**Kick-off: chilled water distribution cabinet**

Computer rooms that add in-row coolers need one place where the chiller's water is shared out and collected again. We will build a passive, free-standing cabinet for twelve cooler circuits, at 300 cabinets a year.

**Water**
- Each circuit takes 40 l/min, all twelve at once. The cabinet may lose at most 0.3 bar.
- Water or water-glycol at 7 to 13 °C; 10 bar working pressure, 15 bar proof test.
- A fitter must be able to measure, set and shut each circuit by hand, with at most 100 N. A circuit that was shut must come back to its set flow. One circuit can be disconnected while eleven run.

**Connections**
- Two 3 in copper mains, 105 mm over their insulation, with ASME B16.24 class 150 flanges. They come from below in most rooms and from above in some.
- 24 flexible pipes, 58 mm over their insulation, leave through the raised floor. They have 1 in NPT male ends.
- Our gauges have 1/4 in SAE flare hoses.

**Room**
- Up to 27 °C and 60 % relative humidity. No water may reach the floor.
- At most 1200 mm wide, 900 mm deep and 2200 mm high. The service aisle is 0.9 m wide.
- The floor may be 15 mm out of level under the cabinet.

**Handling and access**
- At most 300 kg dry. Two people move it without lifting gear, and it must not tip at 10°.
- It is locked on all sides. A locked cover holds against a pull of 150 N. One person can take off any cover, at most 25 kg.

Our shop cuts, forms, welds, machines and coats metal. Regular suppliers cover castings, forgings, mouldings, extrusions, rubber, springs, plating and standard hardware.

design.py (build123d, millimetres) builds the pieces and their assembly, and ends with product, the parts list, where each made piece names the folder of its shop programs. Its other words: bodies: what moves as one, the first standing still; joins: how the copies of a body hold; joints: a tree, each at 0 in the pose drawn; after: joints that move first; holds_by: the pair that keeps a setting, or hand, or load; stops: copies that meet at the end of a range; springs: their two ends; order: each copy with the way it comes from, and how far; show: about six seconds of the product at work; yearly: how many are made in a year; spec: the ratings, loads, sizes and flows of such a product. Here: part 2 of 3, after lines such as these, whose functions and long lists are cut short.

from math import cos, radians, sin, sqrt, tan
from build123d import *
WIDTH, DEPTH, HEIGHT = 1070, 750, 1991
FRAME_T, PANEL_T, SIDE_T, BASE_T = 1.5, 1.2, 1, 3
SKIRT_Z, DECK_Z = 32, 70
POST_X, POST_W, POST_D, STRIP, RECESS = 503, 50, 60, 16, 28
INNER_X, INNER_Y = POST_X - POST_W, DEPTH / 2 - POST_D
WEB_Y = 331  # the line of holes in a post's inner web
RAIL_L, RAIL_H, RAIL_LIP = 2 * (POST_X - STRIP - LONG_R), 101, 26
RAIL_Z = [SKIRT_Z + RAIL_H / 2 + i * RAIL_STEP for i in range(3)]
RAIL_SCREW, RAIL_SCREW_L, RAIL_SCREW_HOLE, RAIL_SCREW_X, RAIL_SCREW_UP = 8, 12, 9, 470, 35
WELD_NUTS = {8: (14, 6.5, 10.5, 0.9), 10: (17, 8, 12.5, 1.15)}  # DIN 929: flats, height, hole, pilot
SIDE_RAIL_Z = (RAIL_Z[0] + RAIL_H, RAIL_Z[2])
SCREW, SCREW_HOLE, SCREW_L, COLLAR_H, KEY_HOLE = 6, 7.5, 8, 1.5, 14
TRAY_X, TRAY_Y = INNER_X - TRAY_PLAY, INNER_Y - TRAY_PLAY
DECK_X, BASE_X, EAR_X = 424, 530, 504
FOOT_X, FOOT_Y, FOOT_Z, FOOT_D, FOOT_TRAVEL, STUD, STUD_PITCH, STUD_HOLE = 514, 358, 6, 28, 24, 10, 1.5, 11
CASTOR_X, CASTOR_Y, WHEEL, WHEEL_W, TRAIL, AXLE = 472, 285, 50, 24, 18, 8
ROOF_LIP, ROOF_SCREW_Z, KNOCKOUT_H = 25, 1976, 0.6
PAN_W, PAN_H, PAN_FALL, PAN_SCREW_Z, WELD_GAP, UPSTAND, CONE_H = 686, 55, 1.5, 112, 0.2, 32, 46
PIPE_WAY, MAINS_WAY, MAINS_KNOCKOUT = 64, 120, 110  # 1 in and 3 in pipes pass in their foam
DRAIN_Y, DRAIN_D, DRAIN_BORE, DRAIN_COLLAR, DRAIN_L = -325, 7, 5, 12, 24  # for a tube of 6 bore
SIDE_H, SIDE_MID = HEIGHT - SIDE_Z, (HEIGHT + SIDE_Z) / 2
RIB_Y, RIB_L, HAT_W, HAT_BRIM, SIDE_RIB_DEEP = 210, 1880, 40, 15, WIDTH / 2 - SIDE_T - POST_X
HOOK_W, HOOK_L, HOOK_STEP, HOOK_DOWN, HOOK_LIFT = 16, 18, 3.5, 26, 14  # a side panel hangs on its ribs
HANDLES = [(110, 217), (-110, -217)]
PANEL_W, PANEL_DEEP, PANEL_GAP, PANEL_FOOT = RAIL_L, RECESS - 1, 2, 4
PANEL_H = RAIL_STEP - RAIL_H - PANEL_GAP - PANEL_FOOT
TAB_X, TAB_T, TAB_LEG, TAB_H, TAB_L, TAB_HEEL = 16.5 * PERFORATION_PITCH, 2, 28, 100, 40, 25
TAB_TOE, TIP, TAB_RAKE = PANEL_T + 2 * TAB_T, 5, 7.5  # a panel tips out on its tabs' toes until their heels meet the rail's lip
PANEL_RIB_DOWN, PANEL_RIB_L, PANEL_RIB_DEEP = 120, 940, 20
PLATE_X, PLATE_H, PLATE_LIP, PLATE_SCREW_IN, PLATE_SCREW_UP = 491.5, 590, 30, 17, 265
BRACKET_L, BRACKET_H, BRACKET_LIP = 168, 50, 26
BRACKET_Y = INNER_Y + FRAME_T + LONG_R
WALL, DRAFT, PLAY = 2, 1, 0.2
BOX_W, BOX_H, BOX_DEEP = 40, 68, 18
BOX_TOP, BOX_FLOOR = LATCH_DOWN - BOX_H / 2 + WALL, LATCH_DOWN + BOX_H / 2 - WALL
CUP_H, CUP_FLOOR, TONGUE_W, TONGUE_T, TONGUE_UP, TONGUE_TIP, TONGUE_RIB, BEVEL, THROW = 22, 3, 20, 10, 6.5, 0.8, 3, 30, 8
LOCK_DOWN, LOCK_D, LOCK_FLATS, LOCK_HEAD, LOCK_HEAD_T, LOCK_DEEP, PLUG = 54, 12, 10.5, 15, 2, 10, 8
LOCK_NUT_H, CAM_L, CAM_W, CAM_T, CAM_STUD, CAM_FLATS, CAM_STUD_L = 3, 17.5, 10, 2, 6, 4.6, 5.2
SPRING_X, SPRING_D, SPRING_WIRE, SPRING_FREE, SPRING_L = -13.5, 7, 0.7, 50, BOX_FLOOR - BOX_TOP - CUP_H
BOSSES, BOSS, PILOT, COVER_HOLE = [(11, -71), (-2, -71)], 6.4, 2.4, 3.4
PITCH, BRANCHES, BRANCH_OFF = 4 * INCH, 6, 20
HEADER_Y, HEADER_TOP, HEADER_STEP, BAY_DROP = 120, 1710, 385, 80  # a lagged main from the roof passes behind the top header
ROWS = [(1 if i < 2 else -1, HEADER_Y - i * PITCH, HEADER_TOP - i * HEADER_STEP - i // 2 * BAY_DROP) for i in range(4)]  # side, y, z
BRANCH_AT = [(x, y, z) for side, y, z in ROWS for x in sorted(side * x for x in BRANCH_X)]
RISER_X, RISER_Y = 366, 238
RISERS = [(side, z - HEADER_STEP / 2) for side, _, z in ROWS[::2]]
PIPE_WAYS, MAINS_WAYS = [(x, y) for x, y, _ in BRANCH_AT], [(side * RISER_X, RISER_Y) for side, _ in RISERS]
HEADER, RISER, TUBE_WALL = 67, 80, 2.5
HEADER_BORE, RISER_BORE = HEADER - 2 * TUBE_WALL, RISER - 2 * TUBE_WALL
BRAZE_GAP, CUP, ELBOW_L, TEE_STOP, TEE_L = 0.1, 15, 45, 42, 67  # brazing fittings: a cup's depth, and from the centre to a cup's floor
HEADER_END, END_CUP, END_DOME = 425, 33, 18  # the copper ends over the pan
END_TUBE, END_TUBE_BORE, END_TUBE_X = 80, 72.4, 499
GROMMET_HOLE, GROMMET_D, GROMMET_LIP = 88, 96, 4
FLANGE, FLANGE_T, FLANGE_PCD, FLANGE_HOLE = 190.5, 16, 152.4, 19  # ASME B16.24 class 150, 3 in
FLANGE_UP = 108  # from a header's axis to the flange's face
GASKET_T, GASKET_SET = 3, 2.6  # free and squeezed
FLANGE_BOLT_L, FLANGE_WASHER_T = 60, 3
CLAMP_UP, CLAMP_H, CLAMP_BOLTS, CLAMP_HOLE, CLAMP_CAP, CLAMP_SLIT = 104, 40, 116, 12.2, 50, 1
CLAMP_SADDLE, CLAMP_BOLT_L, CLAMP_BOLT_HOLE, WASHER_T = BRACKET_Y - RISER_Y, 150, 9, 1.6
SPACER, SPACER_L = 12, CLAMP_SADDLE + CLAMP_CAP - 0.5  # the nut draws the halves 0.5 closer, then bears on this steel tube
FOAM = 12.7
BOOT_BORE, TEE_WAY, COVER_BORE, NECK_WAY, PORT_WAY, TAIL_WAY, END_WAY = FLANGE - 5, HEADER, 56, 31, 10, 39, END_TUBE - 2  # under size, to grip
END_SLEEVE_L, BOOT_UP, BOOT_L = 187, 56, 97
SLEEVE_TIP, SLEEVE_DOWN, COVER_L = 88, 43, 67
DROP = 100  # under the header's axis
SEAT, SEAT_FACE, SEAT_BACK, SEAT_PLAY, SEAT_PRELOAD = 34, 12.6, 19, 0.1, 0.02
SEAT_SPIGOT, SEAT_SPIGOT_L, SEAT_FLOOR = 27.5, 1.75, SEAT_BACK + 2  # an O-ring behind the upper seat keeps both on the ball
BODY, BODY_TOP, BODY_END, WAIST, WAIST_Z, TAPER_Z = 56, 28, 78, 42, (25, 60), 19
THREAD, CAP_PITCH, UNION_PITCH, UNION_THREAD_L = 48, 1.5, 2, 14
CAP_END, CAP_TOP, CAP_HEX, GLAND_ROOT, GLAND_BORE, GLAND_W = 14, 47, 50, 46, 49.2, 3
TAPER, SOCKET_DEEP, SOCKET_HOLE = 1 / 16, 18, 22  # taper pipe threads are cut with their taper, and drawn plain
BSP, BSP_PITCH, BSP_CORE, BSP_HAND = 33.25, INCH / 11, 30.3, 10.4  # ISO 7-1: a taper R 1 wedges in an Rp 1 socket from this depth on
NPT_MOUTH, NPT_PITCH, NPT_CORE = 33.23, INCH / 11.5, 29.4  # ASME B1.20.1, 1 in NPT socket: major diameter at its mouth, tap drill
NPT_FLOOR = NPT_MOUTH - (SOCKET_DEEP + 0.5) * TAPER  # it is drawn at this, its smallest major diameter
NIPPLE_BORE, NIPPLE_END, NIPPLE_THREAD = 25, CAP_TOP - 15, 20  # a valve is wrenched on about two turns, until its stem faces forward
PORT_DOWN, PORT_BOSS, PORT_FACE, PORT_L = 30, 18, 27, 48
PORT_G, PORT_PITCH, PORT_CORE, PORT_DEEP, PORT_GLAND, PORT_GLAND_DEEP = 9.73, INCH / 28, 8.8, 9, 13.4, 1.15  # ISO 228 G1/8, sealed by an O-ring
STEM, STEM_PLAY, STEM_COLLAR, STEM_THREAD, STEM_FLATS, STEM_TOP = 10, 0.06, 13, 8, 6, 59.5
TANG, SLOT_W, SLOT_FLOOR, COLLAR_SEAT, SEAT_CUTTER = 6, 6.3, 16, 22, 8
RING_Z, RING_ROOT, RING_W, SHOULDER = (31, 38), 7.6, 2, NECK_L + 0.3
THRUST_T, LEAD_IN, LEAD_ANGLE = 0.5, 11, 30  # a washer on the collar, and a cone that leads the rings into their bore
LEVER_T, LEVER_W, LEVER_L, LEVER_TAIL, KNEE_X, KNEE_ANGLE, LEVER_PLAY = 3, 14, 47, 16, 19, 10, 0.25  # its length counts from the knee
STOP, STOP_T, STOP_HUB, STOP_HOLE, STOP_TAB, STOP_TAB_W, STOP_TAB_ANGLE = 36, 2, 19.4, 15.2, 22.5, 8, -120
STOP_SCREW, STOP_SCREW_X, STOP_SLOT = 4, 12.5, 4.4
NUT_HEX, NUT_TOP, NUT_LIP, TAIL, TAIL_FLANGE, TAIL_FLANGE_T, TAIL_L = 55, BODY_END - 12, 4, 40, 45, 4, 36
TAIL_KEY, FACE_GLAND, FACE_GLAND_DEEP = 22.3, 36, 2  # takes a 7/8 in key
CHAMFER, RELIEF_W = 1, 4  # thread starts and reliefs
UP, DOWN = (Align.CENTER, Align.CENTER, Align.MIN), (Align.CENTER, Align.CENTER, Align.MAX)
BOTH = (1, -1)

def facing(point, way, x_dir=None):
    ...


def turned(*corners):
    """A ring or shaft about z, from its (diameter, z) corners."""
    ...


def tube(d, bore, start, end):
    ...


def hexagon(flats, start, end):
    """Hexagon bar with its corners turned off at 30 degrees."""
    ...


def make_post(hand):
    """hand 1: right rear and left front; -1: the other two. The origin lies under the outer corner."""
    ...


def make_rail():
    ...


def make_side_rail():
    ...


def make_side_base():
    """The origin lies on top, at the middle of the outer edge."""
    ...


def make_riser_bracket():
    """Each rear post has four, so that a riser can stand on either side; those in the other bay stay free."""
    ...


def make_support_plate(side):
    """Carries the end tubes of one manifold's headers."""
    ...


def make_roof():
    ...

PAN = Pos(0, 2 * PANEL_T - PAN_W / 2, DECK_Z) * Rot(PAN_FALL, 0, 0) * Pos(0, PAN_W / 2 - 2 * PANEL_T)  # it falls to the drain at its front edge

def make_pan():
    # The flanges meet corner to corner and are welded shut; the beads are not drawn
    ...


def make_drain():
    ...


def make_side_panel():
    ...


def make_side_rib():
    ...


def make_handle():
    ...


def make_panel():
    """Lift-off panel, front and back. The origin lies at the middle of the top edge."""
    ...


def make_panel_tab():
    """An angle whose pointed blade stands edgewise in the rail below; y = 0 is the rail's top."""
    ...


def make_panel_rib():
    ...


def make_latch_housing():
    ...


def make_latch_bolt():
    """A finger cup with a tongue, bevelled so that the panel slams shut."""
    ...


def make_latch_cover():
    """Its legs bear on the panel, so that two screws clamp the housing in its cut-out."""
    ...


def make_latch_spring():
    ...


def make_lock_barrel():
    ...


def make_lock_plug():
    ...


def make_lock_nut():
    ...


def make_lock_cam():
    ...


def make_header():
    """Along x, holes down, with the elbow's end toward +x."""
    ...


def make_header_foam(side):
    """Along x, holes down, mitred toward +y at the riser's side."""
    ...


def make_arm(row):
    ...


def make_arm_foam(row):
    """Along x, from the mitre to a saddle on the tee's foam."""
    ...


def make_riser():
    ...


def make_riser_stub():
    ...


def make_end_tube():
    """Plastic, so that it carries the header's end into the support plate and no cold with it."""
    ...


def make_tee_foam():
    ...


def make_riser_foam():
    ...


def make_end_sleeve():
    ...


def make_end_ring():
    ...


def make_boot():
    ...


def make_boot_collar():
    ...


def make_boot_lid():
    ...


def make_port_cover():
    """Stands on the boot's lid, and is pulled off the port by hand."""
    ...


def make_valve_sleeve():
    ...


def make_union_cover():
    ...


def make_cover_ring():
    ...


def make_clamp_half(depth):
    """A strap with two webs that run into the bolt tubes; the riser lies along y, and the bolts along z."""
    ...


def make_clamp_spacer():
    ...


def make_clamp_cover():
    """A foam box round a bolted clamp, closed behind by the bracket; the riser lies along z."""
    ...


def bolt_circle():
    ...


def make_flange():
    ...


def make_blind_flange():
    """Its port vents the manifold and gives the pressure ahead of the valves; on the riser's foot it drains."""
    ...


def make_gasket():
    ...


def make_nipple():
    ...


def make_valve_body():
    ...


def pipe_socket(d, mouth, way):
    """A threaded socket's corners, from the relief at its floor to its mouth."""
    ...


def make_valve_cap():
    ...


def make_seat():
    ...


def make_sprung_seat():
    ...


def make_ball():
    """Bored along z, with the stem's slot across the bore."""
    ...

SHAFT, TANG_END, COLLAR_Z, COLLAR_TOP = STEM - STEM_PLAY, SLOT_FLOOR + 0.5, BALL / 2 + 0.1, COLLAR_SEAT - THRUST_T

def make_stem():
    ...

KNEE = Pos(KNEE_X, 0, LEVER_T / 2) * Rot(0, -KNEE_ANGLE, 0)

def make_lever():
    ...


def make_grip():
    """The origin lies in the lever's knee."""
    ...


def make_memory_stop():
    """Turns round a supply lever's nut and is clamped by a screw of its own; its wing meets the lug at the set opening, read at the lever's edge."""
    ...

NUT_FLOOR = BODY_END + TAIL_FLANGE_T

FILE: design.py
NUT_INSIDE = [(THREAD, -NUT_TOP), (THREAD, RELIEF_W - NUT_FLOOR), (THREAD + 0.5, RELIEF_W - NUT_FLOOR), (THREAD + 0.5, -NUT_FLOOR),
              (TAIL + 0.5, -NUT_FLOOR), (TAIL + 0.5, -NUT_FLOOR - NUT_LIP)]

def make_union_nut():
    with BuildPart() as nut:
        add(hexagon(NUT_HEX, -NUT_FLOOR - NUT_LIP, -NUT_TOP))
        add(turned((0, -NUT_TOP), *NUT_INSIDE, (0, -NUT_FLOOR - NUT_LIP)), mode=Mode.SUBTRACT)
    return nut.part


TAIL_END = -BODY_END - TAIL_L
TAIL_OUTSIDE = [(TAIL - 2 * CHAMFER, TAIL_END), (TAIL, TAIL_END + CHAMFER), (TAIL, -NUT_FLOOR), (TAIL_FLANGE, -NUT_FLOOR), (TAIL_FLANGE, -BODY_END)]


def make_union_tail():
    with BuildPart() as tail:
        add(turned(*TAIL_OUTSIDE, (FACE_GLAND, -BODY_END), (FACE_GLAND, -BODY_END - FACE_GLAND_DEEP), (0, -BODY_END - FACE_GLAND_DEEP),
                   (0, TAIL_END + SOCKET_HOLE), *pipe_socket(NPT_FLOOR, TAIL_END, -1)))
        with BuildSketch():
            RegularPolygon(TAIL_KEY / 2, 6, major_radius=False)
        extrude(amount=TAIL_END, mode=Mode.SUBTRACT)
    return tail.part


# ---------------------------------------------------------------- bought parts
def make_screw(d, length, head, high):
    return turned((0, -length), (d, -length), (d, 0), (head, 0), (head, high / 3), (head / 2, high), (0, high))


def make_nut(d, flats, high):
    with BuildPart() as nut:
        add(hexagon(flats, 0, high))
        Hole(d / 2)
    return nut.part


def make_insert_nut(d, flats, metal, high):
    with BuildPart() as nut:
        add(make_nut(d, flats, metal))
        add(turned((d, metal), (0.94 * flats, metal), (0.8 * flats, high), (d, high)))
    return nut.part


def make_weld_nut(d):
    flats, high, hole, pilot = WELD_NUTS[d]
    with BuildPart() as nut:
        add(make_nut(d, flats, high))
        add(tube(hole - 0.1, d, -pilot, 0))
    return nut.part


def make_bolt(d, length, flats, high):
    with BuildPart() as bolt:
        add(hexagon(flats, 0, high))
        Cylinder(d / 2, length, align=DOWN)
    return bolt.part


def make_o_ring(bore, cord):
    with BuildPart() as ring:
        Torus((bore + cord) / 2, cord / 2)
    return ring.part


def make_test_port():
    """1/4 in SAE flare, 7/16-20 UNF, under its cap, on a shank that reaches through the foam."""
    with BuildPart() as port:
        add(hexagon(16, 0, 5))
        add(tube(PORT_GLAND, 0, 0, PORT_GLAND_DEEP), mode=Mode.SUBTRACT)
        add(turned((0, -7), (PORT_G, -7), (PORT_G, 5), (11.1, 5), (11.1, PORT_L - 11), (14, PORT_L - 11), (14, PORT_L - 2), (10, PORT_L), (0, PORT_L)))
    return port.part


def brazing_cup(depth):
    """Takes a header's tube; its floor lies on z = 0."""
    t, socket = TUBE_WALL, HEADER + BRAZE_GAP
    return turned((HEADER_BORE, -t), (HEADER, -t), (socket + 2 * t, 0), (socket + 2 * t, depth), (socket, depth), (socket, 0), (HEADER_BORE, 0))


def make_end_cap():
    with BuildPart() as cap:
        with BuildSketch(Plane.XZ), Locations((0, -TUBE_WALL)):
            Ellipse(HEADER / 2, END_DOME)
            Ellipse(HEADER_BORE / 2, END_DOME - TUBE_WALL, mode=Mode.SUBTRACT)
            Rectangle(HEADER, HEADER, align=(Align.MIN, Align.MAX), mode=Mode.INTERSECT)
        revolve(axis=Axis.Z)
        add(brazing_cup(END_CUP))
    return cap.part


def make_elbow():
    """Its cups face +x and +y from the corner at the origin."""
    r = ELBOW_L - TUBE_WALL
    with BuildPart() as elbow:
        with BuildSketch(Plane.YZ.offset(r)):
            Circle(HEADER / 2)
            Circle(HEADER_BORE / 2, mode=Mode.SUBTRACT)
        revolve(axis=Axis((r, r, 0), (0, 0, -1)), revolution_arc=90)
        with Locations(facing((ELBOW_L, 0, 0), (1, 0, 0), (0, 1, 0)), facing((0, ELBOW_L, 0), (0, 1, 0), (1, 0, 0))):
            add(brazing_cup(CUP))
    return elbow.part


def make_tee():
    """The run lies along z, and the branch faces -y."""
    with BuildPart() as tee:
        Cylinder(RISER / 2 + TUBE_WALL, 2 * TEE_L)
        with BuildSketch(Plane.XZ):
            Circle(HEADER / 2 + TUBE_WALL)
        extrude(amount=TEE_STOP + CUP)
        with Locations(facing((0, -TEE_STOP - CUP, 0), (0, -1, 0))):
            CounterBoreHole(HEADER_BORE / 2, (HEADER + BRAZE_GAP) / 2, CUP, TEE_STOP + CUP)
        with Locations([facing((0, 0, s * TEE_L), (0, 0, s)) for s in BOTH]):
            CounterBoreHole(RISER_BORE / 2, (RISER + BRAZE_GAP) / 2, TEE_L - TEE_STOP, TEE_L)
    return tee.part


def make_grommet():
    """Closed at the back; z = 0 is the plate's outer face."""
    floor = PLATE_X - END_TUBE_X
    return turned((0, floor - 3), (GROMMET_HOLE, floor - 3), (GROMMET_D, -GROMMET_LIP), (GROMMET_D, 0), (GROMMET_HOLE, 0), (GROMMET_HOLE, FRAME_T),
                  (GROMMET_D, FRAME_T), (GROMMET_D, FRAME_T + GROMMET_LIP), (END_WAY, FRAME_T + GROMMET_LIP), (END_WAY, floor), (0, floor))


def make_cone_grommet(hole):
    """Its upstand keeps the condensate in the pan; the cone is cut to suit the lagged pipe on site."""
    t, neck = PANEL_T, hole + 0.5
    return turned((hole - 2 * WALL, -WALL), (hole + 2 * WALL, -WALL), (hole + 2 * WALL, 0), (neck, 0), (neck, t), (hole + 4 * WALL, t), (hole + 4 * WALL, t + WALL),
                  (hole, t + WALL), (hole, UPSTAND), (3 * hole / 4, CONE_H), (0, CONE_H), (0, CONE_H - WALL), (3 * hole / 4 - WALL, CONE_H - WALL),
                  (hole - 2 * WALL, UPSTAND - WALL / 2))


def make_foot():
    with BuildPart() as foot:
        add(turned((0, 0), (FOOT_D, 0), (FOOT_D, 7), (STUD, 10), (STUD, 90), (0, 90)))
        add(hexagon(14, 8, 15))
        with Locations((0, 0, 90)):  # turned from above with a screwdriver
            Box(1.6, STUD, 3, align=DOWN, mode=Mode.SUBTRACT)
    return foot.part


def make_castor_fork():
    top = DECK_Z - BASE_T
    with BuildPart() as fork:
        add(turned((0, top - 12), (44, top - 12), (44, top - 5), (30, top), (STUD, top), (STUD, top + 16), (0, top + 16)))
        for s in BOTH:
            with BuildSketch(Plane.XZ.offset(s * (WHEEL_W / 2 + 2))):
                Polygon((-15, top - 12), (TRAIL - 6, WHEEL / 2 - 8), (TRAIL + 8, WHEEL / 2 - 8), (TRAIL + 8, WHEEL / 2 + 6), (15, top - 12), align=None)
            extrude(amount=1.25, both=True)
        with Locations((TRAIL, 0, WHEEL / 2)):
            Cylinder(AXLE / 2, WHEEL_W + 10, rotation=(90, 0, 0))
    return fork.part


def make_castor_wheel():
    with BuildPart() as wheel:
        Cylinder(WHEEL / 2, WHEEL_W)
        fillet(wheel.edges().filter_by(GeomType.CIRCLE), 3)
        Hole(AXLE / 2 + 0.1)
    return wheel.part


# ---------------------------------------------------------------- places
TURNS = (Rot(0, 0, 0), Rot(0, 0, 180))  # right and rear; left and front
FLIPS = (Rot(0, 0, 0), Rot(0, 180, 0))  # top; bottom
CORNERS = [(a, b) for a in BOTH for b in BOTH]
RAILS = [turn * Location((0, DEPTH / 2, z), (90, 0, 0)) for turn in TURNS for z in RAIL_Z]
PANELS = [TURNS[face] * Location((0, DEPTH / 2, RAIL_Z[bay + 1] - RAIL_H / 2 - PANEL_GAP), (90, 0, 0)) for face, bay in ((1, 0), (0, 0), (0, 1), (1, 1))]
PIVOT = (0, -PANEL_H - PANEL_FOOT, TAB_TOE)
LOCKS = [panel * Pos(0, -LOCK_DOWN) for panel in PANELS]

SPRINGS = [panel * facing((SPRING_X, -BOX_FLOOR, BOX_DEEP - PLAY - SPRING_D / 2), (0, 1, 0)) for panel in PANELS]


def on_side(side, x, z):
    return facing((side * x, 0, z), (-side, 0, 0), (0, -side, 0))


SIDES = [on_side(side, WIDTH / 2, SIDE_MID) for side in BOTH]
SIDE_RAILS = [on_side(side, POST_X, z) for side in BOTH for z in SIDE_RAIL_Z]
PLATES = [on_side(-side, PLATE_X, z) for side, z in RISERS]
CLAMP_Z = [z + s * CLAMP_UP for _, z in RISERS for s in BOTH]
RISER_AT = [Pos(side * RISER_X, RISER_Y, z) for side, z in RISERS]
CLAMPS = [riser * Pos(0, 0, s * CLAMP_UP) for riser in RISER_AT for s in BOTH]
TEES = [riser * flip * Pos(0, 0, HEADER_STEP / 2) for riser in RISER_AT for flip in FLIPS]
FLANGES = [tee * Pos(0, 0, FLANGE_UP) for tee in TEES]
ARMS = [facing((side * RISER_X, y, z), (0, 0, -side), (0, 1, 0)) for side, y, z in ROWS]
CASTORS = [Pos(a * CASTOR_X, b * CASTOR_Y) for a, b in CORNERS]
VALVES = [Pos(x, y, z - DROP) for x, y, z in BRANCH_AT]
RETURNS = 2 * BRANCHES
STEMS = [valve * Rot(90, 0, 0) for valve in VALVES]
LEVERS = [stem * Pos(0, 0, SHOULDER) for stem in STEMS]
BLINDS = [flange * Pos(0, 0, GASKET_SET) for flange in FLANGES[::2]]
PORTS = [stem * Pos(0, -PORT_DOWN, PORT_FACE) for stem in STEMS] + [blind * Pos(0, 0, FLANGE_T) for blind in BLINDS]


def on_rails(z, way):
    return [rail * facing((a * RAIL_SCREW_X, b * RAIL_SCREW_UP, z), (0, 0, way), (1, 0, 0)) for rail in RAILS for a, b in CORNERS]


def on_clamps(y, way):
    return [clamp * facing((s * CLAMP_BOLTS / 2, y, 0), (0, way, 0)) for clamp in CLAMPS for s in BOTH]

def on_flanges(z, way):
    return [flange * bolt * facing((0, 0, z), (0, 0, way), (1, 0, 0)) for flange in FLANGES[::2] for bolt in bolt_circle().locations]


def header_ends(x):
    return [facing((-side * x, y, z), (side, 0, 0)) for side, y, z in ROWS]


def copies(piece, places):
    return [place * piece for place in places]


if __name__ == "__main__":
    screw, m8_nut = make_screw(SCREW, SCREW_L, 10.5, 3.3), make_insert_nut(8, 13, 6.8, 9.2)
    assembly = Compound(children=[
        *copies(make_side_base(), [turn * Pos(BASE_X, 0, DECK_Z) for turn in TURNS]),  # Side base
        *copies(make_post(1), [turn * Pos(POST_X, DEPTH / 2) for turn in TURNS]),  # Post A
        *copies(make_post(-1), [turn * Pos(POST_X, -DEPTH / 2) for turn in TURNS]),  # Post B
        *copies(make_side_rail(), SIDE_RAILS),  # Side rail
        *copies(make_riser_bracket(), [facing((s * (INNER_X - BRACKET_L / 2), BRACKET_Y, z), (0, 1, 0), (s, 0, 0)) for s in BOTH for z in CLAMP_Z]),  # Riser bracket
        *copies(make_weld_nut(STUD), [facing((a * FOOT_X, b * FOOT_Y, DECK_Z - BASE_T), (0, 0, -1), (0, 1, 0)) for a, b in CORNERS]),  # Weld nut
        *copies(make_foot(), [Pos(a * FOOT_X, b * FOOT_Y, FOOT_Z) for a, b in CORNERS]),  # Foot
        *copies(make_castor_fork(), CASTORS),  # Castor fork
        *copies(make_castor_wheel(), [castor * Location((TRAIL, 0, WHEEL / 2), (90, 0, 0)) for castor in CASTORS]),  # Castor wheel
        *copies(make_insert_nut(STUD, 16, 8.4, 11.4), [castor * Pos(0, 0, DECK_Z) for castor in CASTORS]),  # Castor nut
        *copies(make_rail(), RAILS),  # Rail
        *copies(make_weld_nut(RAIL_SCREW), on_rails(RECESS - FRAME_T, -1)),  # Rail nut
        *copies(make_screw(RAIL_SCREW, RAIL_SCREW_L, 14, 4.4), on_rails(RECESS + FRAME_T, 1)),  # Rail screw
        PAN * make_pan(),  # Pan-1
        PAN * Pos(0, DRAIN_Y) * make_drain(),  # Drain-1
        *copies(make_cone_grommet(PIPE_WAY), [PAN * Pos(x, y) for x, y in PIPE_WAYS]),  # Branch grommet
        *copies(make_cone_grommet(MAINS_WAY), [PAN * Pos(x, y) for x, y in MAINS_WAYS]),  # Mains grommet
        Location((0, 0, HEIGHT), (0, 180, 0)) * make_roof(),  # Roof-1
        *copies(screw, [facing((a * (TRAY_X - PANEL_T), b * WEB_Y, z), (-a, 0, 0)) for z in (PAN_SCREW_Z, ROOF_SCREW_Z) for a, b in CORNERS]),  # Tray screw
        PLATES[0] * make_support_plate(1),  # Return plate-1
        PLATES[1] * make_support_plate(-1),  # Supply plate-1
        *copies(screw, [plate * facing((a * (TRAY_Y - FRAME_T), b * PLATE_SCREW_UP, PLATE_SCREW_IN), (-a, 0, 0)) for plate in PLATES for a, b in CORNERS]),  # Plate screw
        *copies(make_side_panel(), SIDES),  # Side panel
        *copies(make_side_rib(), [side * Location((x, 0, SIDE_T), (0, 0, 90)) for side in SIDES for x in (-RIB_Y, 0, RIB_Y)]),  # Side rib
        *copies(make_handle(), [side * Pos(x, y) for side in SIDES for x, y in HANDLES]),  # Handle
        *copies(screw, [rail * Pos(s * RIB_Y, 0, FRAME_T) for rail in SIDE_RAILS for s in BOTH]),  # Side screw
        *copies(make_panel(), PANELS),  # Panel
        *copies(make_panel_rib(), [panel * Pos(0, -PANEL_RIB_DOWN, PANEL_T) for panel in PANELS]),  # Panel rib
        *copies(make_panel_tab(), [panel * Pos(s * TAB_X, PIVOT[1]) for panel in PANELS for s in BOTH]),  # Panel tab
        *copies(make_latch_housing(), PANELS),  # Latch housing
        *copies(make_latch_bolt(), PANELS),  # Latch bolt
        *copies(make_latch_spring(), SPRINGS),  # Latch spring
        *copies(make_latch_cover(), PANELS),  # Latch cover
        *copies(make_screw(2.9, 9.5, 5.5, 2.4), [panel * Pos(x, y, BOX_DEEP + PANEL_T) for panel in PANELS for x, y in BOSSES]),  # Latch screw
        *copies(make_lock_barrel(), LOCKS),  # Lock barrel
        *copies(make_lock_plug(), LOCKS),  # Lock plug
        *copies(make_lock_nut(), LOCKS),  # Lock nut
        *copies(make_lock_cam(), [lock * Pos(0, 0, LOCK_DEEP + PLAY) for lock in LOCKS]),  # Lock cam
        *copies(make_nut(CAM_STUD, 10, 3), [lock * Pos(0, 0, LOCK_DEEP + PLAY + CAM_T) for lock in LOCKS]),  # Cam nut
        *copies(make_riser(), RISER_AT),  # Riser
        *copies(make_tee(), TEES),  # Tee
        *copies(make_riser_stub(), TEES),  # Riser stub
        *copies(make_flange(), FLANGES),  # Flange
        *copies(make_gasket(), [flange * Pos(0, 0, (GASKET_SET - GASKET_T) / 2) for flange in FLANGES[::2]]),  # Gasket
        *copies(make_blind_flange(), BLINDS),  # Blind flange
        *copies(tube(30, 17, 0, FLANGE_WASHER_T), on_flanges(GASKET_SET + FLANGE_T, 1) + on_flanges(-FLANGE_T, -1)),  # Flange washer
        *copies(make_bolt(16, FLANGE_BOLT_L, 24, 10), on_flanges(GASKET_SET + FLANGE_T + FLANGE_WASHER_T, 1)),  # Flange bolt
        *copies(make_nut(16, 24, 14.8), on_flanges(-FLANGE_T - FLANGE_WASHER_T, -1)),  # Flange nut
        ARMS[0] * Rot(0, 90, 0) * make_arm(0),  # Arm A-1
        ARMS[1] * Rot(0, 90, 0) * make_arm(1),  # Arm B-1
        ARMS[2] * Rot(0, 90, 0) * make_arm(2),  # Arm C-1
        ARMS[3] * Rot(0, 90, 0) * make_arm(3),  # Arm D-1
        *copies(make_elbow(), [arm * Rot(0, 0, -90) for arm in ARMS]),  # Elbow
        *copies(make_header(), [Pos(0, y, z) * TURNS[side < 0] for side, y, z in ROWS]),  # Header
        *copies(make_end_cap(), header_ends(HEADER_END)),  # End cap
        *copies(make_end_tube(), header_ends(END_TUBE_X)),  # End tube
        *copies(make_grommet(), header_ends(PLATE_X)),  # Grommet
        *copies(make_clamp_half(CLAMP_SADDLE), [clamp * Rot(-90, 0, 0) for clamp in CLAMPS]),  # Clamp saddle
        *copies(make_clamp_half(CLAMP_CAP), [clamp * Rot(90, 0, 0) for clamp in CLAMPS]),  # Clamp cap
        *copies(make_bolt(8, CLAMP_BOLT_L, 13, 5.3), on_clamps(CLAMP_SADDLE + BASE_T, 1)),  # Clamp bolt
        *copies(make_clamp_spacer(), on_clamps(CLAMP_SADDLE, -1)),  # Clamp spacer
        *copies(tube(16, 8.4, 0, WASHER_T), on_clamps(-CLAMP_CAP, -1)),  # Clamp washer
        *copies(m8_nut, on_clamps(-CLAMP_CAP - WASHER_T, -1)),  # Clamp nut
        *copies(make_clamp_cover(), CLAMPS),  # Clamp cover
        *copies(make_riser_foam(), RISER_AT),  # Riser foam
        *copies(make_tee_foam(), TEES),  # Tee foam
        *copies(make_boot(), [tee * Pos(0, 0, BOOT_UP) for tee in TEES]),  # Boot
        *copies(make_boot_collar(), [tee * Pos(0, 0, BOOT_UP) for tee in TEES]),  # Boot collar
        *copies(make_boot_lid(), [tee * Pos(0, 0, BOOT_UP + BOOT_L) for tee in TEES[::2]]),  # Boot lid
        *copies(make_port_cover(), [tee * Pos(0, 0, BOOT_UP + BOOT_L) for tee in TEES[::2]]),  # Port cover
        ARMS[0] * make_arm_foam(0),  # Arm foam A-1
        ARMS[1] * make_arm_foam(1),  # Arm foam B-1
        ARMS[2] * make_arm_foam(2),  # Arm foam C-1
        ARMS[3] * make_arm_foam(3),  # Arm foam D-1
        *copies(make_header_foam(1), [Pos(0, y, z) for _, y, z in ROWS[:2]]),  # Return foam
        *copies(make_header_foam(-1), [Pos(0, y, z) for _, y, z in ROWS[2:]]),  # Supply foam
        *copies(make_end_sleeve(), header_ends(PLATE_X - FRAME_T)),  # End sleeve
        *copies(make_end_ring(), header_ends(PLATE_X - FRAME_T)),  # End ring
        *copies(make_valve_sleeve(), VALVES),  # Valve sleeve
        *copies(make_union_cover(), VALVES),  # Union cover
        *copies(make_cover_ring(), [valve * Pos(0, 0, -SLEEVE_DOWN - COVER_L - FOAM) for valve in VALVES]),  # Cover ring
        *copies(make_nipple(), VALVES),  # Nipple
        *copies(make_valve_body(), VALVES),  # Valve body
        *copies(make_valve_cap(), VALVES),  # Valve cap
        *copies(make_o_ring(GLAND_ROOT, 2), [valve * Pos(0, 0, BODY_TOP - GLAND_W / 2) for valve in VALVES]),  # Cap ring
        *copies(make_seat(), [valve * FLIPS[1] for valve in VALVES]),  # Seat
        *copies(make_sprung_seat(), VALVES),  # Sprung seat
        *copies(make_o_ring(29, 2.5), [valve * Pos(0, 0, (SEAT_BACK + SEAT_FLOOR) / 2) for valve in VALVES]),  # Seat ring
        *copies(make_ball(), [valve * Rot(0, 90, 0) for valve in VALVES]),  # Ball
        *copies(make_stem(), STEMS),  # Stem
        *copies(tube(STEM_COLLAR, STEM + 0.1, 0, THRUST_T), [stem * Pos(0, 0, COLLAR_TOP) for stem in STEMS]),  # Thrust washer
        *copies(make_o_ring(7.5, 1.5), [stem * Pos(0, 0, z) for stem in STEMS for z in RING_Z]),  # Stem ring
        *copies(make_memory_stop(), [lever * Pos(0, 0, LEVER_T) for lever in LEVERS[RETURNS:]]),  # Memory stop
        *copies(make_screw(STOP_SCREW, LEVER_T + STOP_T, 7.6, 2.2), [lever * Pos(STOP_SCREW_X, 0, LEVER_T + STOP_T) for lever in LEVERS[RETURNS:]]),  # Stop screw
        *copies(make_lever(), LEVERS),  # Lever
        *copies(make_grip(), [lever * KNEE for lever in LEVERS]),  # Grip
        *copies(m8_nut, [lever * Pos(0, 0, LEVER_T) for lever in LEVERS]),  # Lever nut
        *copies(make_test_port(), PORTS),  # Test port
        *copies(make_o_ring(9.5, 1.5), [port * Pos(0, 0, PORT_GLAND_DEEP / 2) for port in PORTS]),  # Port ring
        *copies(make_union_nut(), VALVES),  # Union nut
        *copies(make_union_tail(), VALVES),  # Union tail
        *copies(make_o_ring(31, 2.5), [valve * Pos(0, 0, -BODY_END - FACE_GLAND_DEEP / 2) for valve in VALVES]),  # Union ring
    ])


# ---------------------------------------------------------------- product
def made(material, finish, *names, **more):
    return {name: {"folder": name.lower().replace(" ", "_"), "material": material, "finish": finish, **more} for name in names}


def bought(what, *names, **more):
    return {name: {"bought": what, **more} for name in names}


def thread(male, d, pitch, start, end):
    start, end = [(0, 0, p) if isinstance(p, (int, float)) else tuple(p) for p in (start, end)]
    return {"male": male, "d": d, "pitch": pitch, "from": start, "to": end}


def weld_nut(name, d, pitch):
    _, high, _, pilot = WELD_NUTS[d]
    return bought(f"weld nut DIN 929 M{d}", name, material="mild steel S235", finish=PAINT, threads=[thread(False, d, pitch, -pilot, high)])


def named(piece, first, last=None):
    return [f"{piece}-{n}" for n in range(first, (last or first) + 1)]


def put(names, way=None, travel=30):
    return {"put": [names] if isinstance(names, str) else names, **({"from": way, "travel": travel} if way else {})}


def lead(names, *moves):
    return {**put(names), "path": moves}


def port_steps(n, way):
    return [{"group": f"port {n}", "steps": [put(f"Test port-{n}"), put(f"Port ring-{n}", [-v for v in way], 10)]}, put(f"@port {n}", way, 10)]


def valve_steps(n):
    return {"group": f"valve {n}", "steps": [
        put(f"Valve body-{n}"),
        put(f"Seat-{n}", [0, 0, 1], 50),
        {"group": f"stem {n}", "steps": [put(f"Stem-{n}"), put(f"Thrust washer-{n}", [0, -1, 0], 40), put(named("Stem ring", 2 * n - 1, 2 * n), [0, -1, 0])]},
        lead(f"@stem {n}", [0, STEM_TOP - COLLAR_SEAT + PLAY, 0], [0, 0, 40]),
        put(f"Ball-{n}", [0, 0, 1], 50),
        {"group": f"cap {n}", "steps": [put(f"Valve cap-{n}"), put([f"Cap ring-{n}", f"Seat ring-{n}"], [0, 0, -1], 20),
                                        put(f"Sprung seat-{n}", [0, 0, -1], 20)]},
        put(f"@cap {n}", [0, 0, 1], 20),
        *port_steps(n, [0, -1, 0])]}


HEADERS = named("Header", 1, len(ROWS))
HEADER_FOAMS = named("Return foam", 1, 2) + named("Supply foam", 1, 2)
ARM_NAMES, ARM_FOAMS = [f"Arm {c}-1" for c in "ABCD"], [f"Arm foam {c}-1" for c in "ABCD"]
PLATE_NAMES = ["Return plate-1", "Supply plate-1"]
PAN_GROMMETS = named("Branch grommet", 1, len(PIPE_WAYS)) + named("Mains grommet", 1, len(MAINS_WAYS))

FRONT, BACK, ABOVE, BELOW = [0, -1, 0], [0, 1, 0], [0, 0, 1], [0, 0, -1]

def manifold_steps(m):
    side = RISERS[m][0]

    def mine(piece, count):
        return named(piece, m * count + 1, (m + 1) * count)

    grip_way = tuple((LEVERS[0] * KNEE).x_axis.direction)
    rows, valves = slice(2 * m, 2 * m + 2), range(m * RETURNS + 1, (m + 1) * RETURNS + 1)
    return {"group": f"manifold {m + 1}", "steps": [
        put(mine("Riser", 1)), *[put(mine(piece, 2)[end], way, 40) for piece in ("Tee", "Riser stub", "Flange") for end, way in enumerate((ABOVE, BELOW))],
        put(ARM_NAMES[rows], FRONT), put(mine("Elbow", 2), FRONT), put(HEADERS[rows], [-side, 0, 0]), put(mine("End cap", 2), [-side, 0, 0], 45),
        put(mine("Nipple", RETURNS), BELOW), put(mine("End tube", 2), [-side, 0, 0], 60),
        *[step for n in valves for step in (valve_steps(n), put(f"@valve {n}", BELOW))],
        *[put(mine(piece, RETURNS), BELOW, 55) for piece in ("Union ring", "Union tail", "Union nut")],
        put(mine("Gasket", 1), ABOVE), put(mine("Blind flange", 1), ABOVE), *port_steps(len(VALVES) + m + 1, ABOVE),
        put(mine("Flange washer", 4), ABOVE), put(mine("Flange bolt", 4), ABOVE, FLANGE_BOLT_L + 5),
        *[lead(named(piece, first + 2 * k, first + 2 * k + 1), [0, 0, -25], [0, 200 * s, 0])
          for piece, first in (("Flange washer", 4 * m + 9), ("Flange nut", 4 * m + 1)) for k, s in enumerate(BOTH)],
        put(mine("Clamp saddle", 2), BACK, 60), put(mine("Clamp cap", 2), FRONT, 45), put(mine("Clamp spacer", 4), BACK, SPACER_L + 5),
        # foam is slit with a knife, stretched over the fittings and glued shut; the slits are not drawn
        put(mine("Tee foam", 2) + mine("Riser foam", 1), BACK, 120), put(ARM_FOAMS[rows], ABOVE, 100), put(HEADER_FOAMS[rows], ABOVE, 100),
        put(mine("End sleeve", 2), [-side, 0, 0], 220), put(mine("End ring", 2), [-side, 0, 0]), put(mine("Boot collar", 2), BACK, 200),
        put(mine("Boot", 2)[0], ABOVE, 100), put(mine("Boot", 2)[1], BELOW, 100), put(mine("Boot lid", 1), ABOVE, 40),
        put(mine("Valve sleeve", RETURNS), FRONT, 130), put(mine("Union cover", RETURNS), BELOW, 75), put(mine("Cover ring", RETURNS), BELOW),
        *[step for n in valves for step in ({"group": f"lever {n}", "steps": [put(f"Lever-{n}"), put(f"Grip-{n}", grip_way, 45)]}, put(f"@lever {n}", FRONT, 18))],
        put(mine("Lever nut", RETURNS), FRONT, 18), *[put(named(piece, 1, RETURNS), FRONT, 18) for piece in ("Memory stop", "Stop screw") if side < 0]]}


def frame_steps(n):
    side = BOTH[n - 1]
    return {"group": f"side frame {n}", "steps": [
        put(f"Side base-{n}"), put(named("Weld nut", 2 * n - 1, 2 * n), BELOW, 40), put([f"Post A-{n}", f"Post B-{n}"], ABOVE, 50),
        put(named("Side rail", 2 * n - 1, 2 * n), [side, 0, 0], 60), put(named("Riser bracket", 4 * n - 3, 4 * n), [-side, 0, 0])]}


def rail_steps(n):
    way = FRONT if n > len(RAIL_Z) else BACK
    ends = [lead(named("Rail nut", first, first + 1), [0, 3 * way[1], 0], [50 * side * way[1], 0, 0]) for first, side in ((4 * n - 3, 1), (4 * n - 1, -1))]
    return [{"group": f"rail {n}", "steps": [put(f"Rail-{n}"), *ends]}, put(f"@rail {n}", way)]


def side_steps(n):
    side = BOTH[n - 1]
    return [{"group": f"side {n}", "steps": [
        put(f"Side panel-{n}"), put(named("Side rib", 3 * n - 2, 3 * n), [-side, 0, 0], 40), put(named("Handle", 2 * n - 1, 2 * n), [side, 0, 0])]},
        lead(f"@side {n}", [0, 0, HOOK_LIFT], [40 * side, 0, 0]),
        *[lead(named("Side screw", first, first + 1), [-80 * side, 0, 0], [0, 0, rise], [0, -DEPTH, 0]) for first, rise in ((4 * n - 3, 70), (4 * n - 1, -70))]]


def hung_panel(n, out, *latch):
    """A panel is hung on its tabs and tipped shut."""
    return [{"group": f"panel {n}", "steps": [put(f"Panel-{n}"), put([f"Panel rib-{n}", *named("Panel tab", 2 * n - 1, 2 * n)], [0, -out, 0]), *latch]},
            {**put(f"@panel {n}", [0, out * sin(radians(TIP + TAB_RAKE)), cos(radians(TIP + TAB_RAKE))], TAB_L + 5),
             "turn": {"at": place_of(PANELS[n - 1], *PIVOT), "axis": [-out, 0, 0], "angle": TIP}}]


def panel_steps(n, rise):
    """Once a panel is hung, its latch is built into it from inside."""
    out = -1 if n == 1 else 1

    def from_inside(names, drop=0):
        return lead(names, *[[0, 0, -drop]] * bool(drop), [0, -40 * out, 0], *[[0, 0, rise]] * bool(rise), [0, -DEPTH, 0])

    return [*hung_panel(n, out),
            put(f"Latch housing-{n}", [0, out, 0]), from_inside(f"Latch bolt-{n}", THROW), put([f"Lock barrel-{n}", f"Lock plug-{n}"], [0, out, 0]),
            *[from_inside(f"{piece}-{n}") for piece in ("Lock nut", "Lock cam", "Cam nut", "Latch spring", "Latch cover")],
            from_inside(named("Latch screw", 2 * n - 1, 2 * n))]


def last_panel_steps(n):
    """In the shop the last panel, in front, is hung with its whole latch, and its bolt springs back as it slams shut.

    The steps press no spring, so here the bolt and the housing follow through the panel's cut-out from outside.
    """
    return [*hung_panel(n, -1, put(f"Latch cover-{n}", BACK), put(named("Latch screw", 2 * n - 1, 2 * n), BACK)),
            lead(f"Latch bolt-{n}", [0, 0, -BOX_TOP - TONGUE_UP], [0, -40, 0]),
            {"group": f"latch {n}", "steps": [put(f"Latch housing-{n}"), put([f"Lock barrel-{n}", f"Lock plug-{n}"], FRONT),
                                              *[put(f"{piece}-{n}", BACK) for piece in ("Lock nut", "Lock cam", "Cam nut", "Latch spring")]]},
            put(f"@latch {n}", FRONT)]


def place_of(location, x=0, y=0, z=0):
    return tuple((location * Pos(x, y, z)).position)


PAINT, FOAM_LOOK = "#5b5b58 paint", "#4a4a45 plastic"
EACH_VALVE, EACH_PANEL = range(1, len(VALVES) + 1), range(1, len(PANELS) + 1)
STEM_WAY = (0, -1, 0)
BAR, CIRCUIT_LPM = 10.35, 45

product = {
    "name": "Twelve-circuit chilled water distribution cabinet",
    "yearly": 300,
    "pieces": {
        **made("mild steel S235", PAINT, "Side base", "Riser bracket", "Panel tab"),
        **made("steel DC01", PAINT, "Post A", "Post B", "Rail", "Side rail", "Return plate", "Supply plate", "Roof", "Side panel", "Side rib",
               "Panel", "Panel rib", "Latch cover"),
        **made("stainless steel 304", "stainless steel", "Pan", "Drain", "Memory stop", "Clamp spacer"),
        **made("stainless steel 304", "stainless steel", "Lever", threads=[thread(False, STOP_SCREW, 0.7, (STOP_SCREW_X, 0, LEVER_T), (STOP_SCREW_X, 0, 0))]),
        **made("ABS", "#555553 plastic", "Handle", "Latch housing"),
        **made("PA6-GF30", "black plastic", "Latch bolt"),
        **made("spring steel", "steel", "Latch spring"),
        **made("copper", "copper", "Riser", "Riser stub", "Arm A", "Arm B", "Arm C", "Arm D", "Header"),
        **made("PVC", "dark grey plastic", "End tube"),
        **made("brass CC754S", "brass", "Flange"),
        **made("brass CC754S", "brass", "Blind flange", threads=[thread(False, PORT_G, PORT_PITCH, FLANGE_T, 0)]),
        **made("rubber EPDM", "black rubber", "Gasket"),
        **made("foam", FOAM_LOOK, "Riser foam", "Tee foam", "Boot", "Boot collar", "Boot lid", "Arm foam A", "Arm foam B", "Arm foam C", "Arm foam D",
               "Return foam", "Supply foam", "End sleeve", "End ring", "Valve sleeve", "Union cover", "Cover ring", "Clamp cover", "Port cover"),
        **made("brass C360", "brass", "Nipple", threads=[thread(True, BSP, BSP_PITCH, NIPPLE_END, NIPPLE_END + NIPPLE_THREAD)]),
        **made("brass CW617N", "brass", "Valve body", threads=[
            thread(False, THREAD, CAP_PITCH, CAP_END, BODY_TOP - GLAND_W), thread(True, THREAD, UNION_PITCH, -BODY_END, UNION_THREAD_L - BODY_END),
            thread(False, PORT_G, PORT_PITCH, (0, -PORT_FACE, -PORT_DOWN), (0, PORT_DEEP - PORT_FACE, -PORT_DOWN))]),
        **made("brass C360", "brass", "Valve cap", threads=[
            thread(True, THREAD, CAP_PITCH, CAP_END, BODY_TOP - GLAND_W), thread(False, BSP, BSP_PITCH, CAP_TOP, CAP_TOP - SOCKET_DEEP)]),
        **made("brass C360", "brass", "Union nut", threads=[thread(False, THREAD, UNION_PITCH, -NUT_TOP, RELIEF_W - NUT_FLOOR)]),
        **made("brass C360", "brass", "Union tail", threads=[thread(False, NPT_FLOOR, NPT_PITCH, TAIL_END, TAIL_END + SOCKET_DEEP)]),
        **made("brass C360", "brass", "Stem", threads=[thread(True, STEM_THREAD, 1.25, STEM_TOP, SHOULDER + 2)]),
        **made("brass C360", "chrome", "Ball"),
        **made("PTFE", "white plastic", "Seat", "Sprung seat"),
        **made("PVC", "#35b890 plastic", "Grip"),
        **made("PA6-GF30", FOAM_LOOK, "Clamp saddle", "Clamp cap"),
        **bought(f"ISO7380 M{RAIL_SCREW}x{RAIL_SCREW_L}", "Rail screw"), **bought(f"ISO7380 M{SCREW}x{SCREW_L}", "Tray screw", "Plate screw", "Side screw"),
        **bought("TAPPING 2.9x9.5", "Latch screw"),
        **bought(f"ISO4017 M16x{FLANGE_BOLT_L}", "Flange bolt"), **bought("ISO4032 M16", "Flange nut"), **bought("ISO7089 M16", "Flange washer"),
        **bought(f"ISO4017 M8x{CLAMP_BOLT_L}", "Clamp bolt"), **bought("ISO7089 M8", "Clamp washer"),
        **bought(f"ISO7380 M{STOP_SCREW}x{LEVER_T + STOP_T}", "Stop screw", material="stainless steel 304", finish="stainless steel"),
        **bought("ISO7040 M8", "Clamp nut", "Lever nut"), **bought("ISO7040 M10", "Castor nut"), **bought("ISO4035 M6", "Cam nut"),
        **bought("ORING 46x2", "Cap ring", material="rubber EPDM"), **bought("ORING 7.5x1.5", "Stem ring", material="rubber EPDM"),
        **bought("ORING 31x2.5", "Union ring", material="rubber EPDM"), **bought("ORING 29x2.5", "Seat ring", material="rubber EPDM"),
        **bought("ORING 9.5x1.5", "Port ring", material="rubber EPDM"), **bought("PTFE washer 10 x 13 x 0.5", "Thrust washer", material="PTFE", finish="white plastic"),
        **weld_nut("Weld nut", STUD, STUD_PITCH), **weld_nut("Rail nut", RAIL_SCREW, 1.25),
        **bought("levelling foot M10 x 75, pad 28", "Foot", material="steel", finish="zinc steel", threads=[thread(True, STUD, STUD_PITCH, 15, 90)]),
        **bought("swivel castor 50, stem M10, 100 kg", "Castor fork", material="steel", finish="zinc steel",
                 threads=[thread(True, STUD, STUD_PITCH, DECK_Z - BASE_T, DECK_Z + 13)]),
        **bought("swivel castor 50, stem M10, 100 kg", "Castor wheel", material="PA6", finish="black plastic"),
        **bought("keyed cam lock M12 x 1", "Lock barrel", material="zinc", finish=PAINT, threads=[thread(True, LOCK_D, 1, -WALL, LOCK_DEEP)]),
        **bought("keyed cam lock M12 x 1", "Lock plug", material="zinc", finish="blackened steel",
                 threads=[thread(True, CAM_STUD, 1, LOCK_DEEP + PLAY, LOCK_DEEP + PLAY + CAM_STUD_L)]),
        **bought("slotted ring nut M12 x 1", "Lock nut", material="brass", finish="brass", threads=[thread(False, LOCK_D, 1, 0, LOCK_NUT_H)]),
        **bought(f"straight cam {CAM_L} for the lock", "Lock cam", material="steel", finish="zinc steel"),
        **bought("long access valve 1/4 in flare x G1/8 with core and cap", "Test port", material="brass", finish="brass",
                 threads=[thread(True, PORT_G, PORT_PITCH, 0, -7)]),
        **bought("wrought dished end cap for 67 tube, 25 bar", "End cap", material="copper", finish="copper"),
        **bought("wrought 90 degree brazing elbow for 67 tube, 25 bar", "Elbow", material="copper", finish="copper"),
        **bought("wrought brazing tee 80 x 80 x 67, 25 bar", "Tee", material="copper", finish="copper"),
        **bought(f"blind grommet {END_WAY} x {GROMMET_HOLE}", "Grommet", material="rubber EPDM", finish="black rubber"),
        **bought(f"cone grommet for a hole of {PIPE_WAY}", "Branch grommet", material="rubber EPDM", finish="black rubber"),
        **bought(f"cone grommet for a hole of {MAINS_WAY}", "Mains grommet", material="rubber EPDM", finish="black rubber"),
    },
    "bodies": {
        "cabinet": ["Side base-1"],
        **{f"lever {n}": [f"{piece}-{n}" for piece in ("Stem", "Thrust washer", "Ball", "Lever", "Grip", "Lever nut")] + named("Stem ring", 2 * n - 1, 2 * n)
           + [f"{piece}-{n - RETURNS}" for piece in ("Memory stop", "Stop screw") if n > RETURNS] for n in EACH_VALVE},
        **{f"panel {n}": [f"{piece}-{n}" for piece in ("Panel", "Panel rib", "Latch housing", "Latch cover", "Latch spring", "Lock barrel", "Lock nut")]
           + named("Latch screw", 2 * n - 1, 2 * n) + named("Panel tab", 2 * n - 1, 2 * n) for n in EACH_PANEL},
        **{f"bolt {n}": [f"Latch bolt-{n}"] for n in EACH_PANEL},
        **{f"cam {n}": [f"{piece}-{n}" for piece in ("Lock plug", "Lock cam", "Cam nut")] for n in EACH_PANEL},
        **{f"foot {n}": [f"Foot-{n}"] for n in range(1, 5)},
        **{f"wheel {n}": [f"Castor wheel-{n}"] for n in range(1, 5)},
    },
    "joins": [
        # the side frames are MIG welded, ribs, tabs and nuts resistance welded, the drain TIG welded
        *[[f"Post {hand}-{n}", other, "weld"] for n in (1, 2) for hand in "AB" for other in [f"Side base-{n}"] + named("Side rail", 2 * n - 1, 2 * n)],
        *[[bracket, post, "weld"] for post, first in (("Post A-1", 1), ("Post B-2", 5)) for bracket in named("Riser bracket", first, first + 3)],
        *[[f"Weld nut-{n}", f"Side base-{(n + 1) // 2}", "weld"] for n in range(1, 5)],
        *[[f"Rail nut-{n}", f"Rail-{(n + 3) // 4}", "weld"] for n in range(1, 4 * len(RAILS) + 1)],
        *[[f"Side rib-{n}", f"Side panel-{(n + 2) // 3}", "weld"] for n in range(1, 7)],
        *[[f"Panel rib-{n}", f"Panel-{n}", "weld"] for n in EACH_PANEL],
        *[[f"Panel tab-{n}", f"Panel-{(n + 1) // 2}", "weld"] for n in range(1, 2 * len(PANELS) + 1)],
        ["Drain-1", "Pan-1", "weld"],
        *[[grommet, "Pan-1", "snap"] for grommet in PAN_GROMMETS],
        *[[f"Handle-{n}", f"Side panel-{(n + 1) // 2}", "snap"] for n in range(1, 5)],
        # the two boots at the mains are glued on site, after the flanges are bolted; they are drawn fitted
        # the taper threads of the nipples are made up with anaerobic sealant
        *[join for i in range(4) for join in (
            *[[f"Tee-{i + 1}", pipe, "solder"] for pipe in (f"Riser-{i // 2 + 1}", f"Riser stub-{i + 1}", ARM_NAMES[i])],
            *[[f"Elbow-{i + 1}", pipe, "solder"] for pipe in (ARM_NAMES[i], HEADERS[i])],
            [f"Flange-{i + 1}", f"Riser stub-{i + 1}", "solder"], [f"End cap-{i + 1}", HEADERS[i], "solder"],
            [f"End tube-{i + 1}", f"End cap-{i + 1}", "glue"], [f"End ring-{i + 1}", f"End sleeve-{i + 1}", "glue"],
            [f"Grommet-{i + 1}", PLATE_NAMES[i // 2], "snap"], [f"Clamp saddle-{i + 1}", f"Riser-{i // 2 + 1}", "clamp"],  # with its cap
            [HEADER_FOAMS[i], HEADERS[i], "glue"], [ARM_FOAMS[i], ARM_NAMES[i], "glue"], [f"End sleeve-{i + 1}", HEADER_FOAMS[i], "glue"],
            [f"Tee foam-{i + 1}", f"Tee-{i + 1}", "glue"], [f"Boot-{i + 1}", f"Flange-{i + 1}", "glue"],
            [f"Boot collar-{i + 1}", f"Boot-{i + 1}", "glue"], [f"Clamp cover-{i + 1}", f"Riser foam-{i // 2 + 1}", "glue"])],
        *[join for n in (1, 2) for join in ([f"Riser foam-{n}", f"Riser-{n}", "glue"], [f"Boot lid-{n}", f"Boot-{2 * n - 1}", "glue"],
                                       [f"Port cover-{n}", f"Test port-{len(VALVES) + n}", "press"])],
        *[join for n in EACH_VALVE for join in (
            [f"Nipple-{n}", HEADERS[(n - 1) // BRANCHES], "solder"], [f"Valve cap-{n}", f"Nipple-{n}", "glue"], [f"Grip-{n}", f"Lever-{n}", "overmould"],
            [f"Valve sleeve-{n}", HEADER_FOAMS[(n - 1) // BRANCHES], "glue"], [f"Cover ring-{n}", f"Union tail-{n}", "press"],
            [f"Cover ring-{n}", f"Union cover-{n}", "glue"])],
    ],
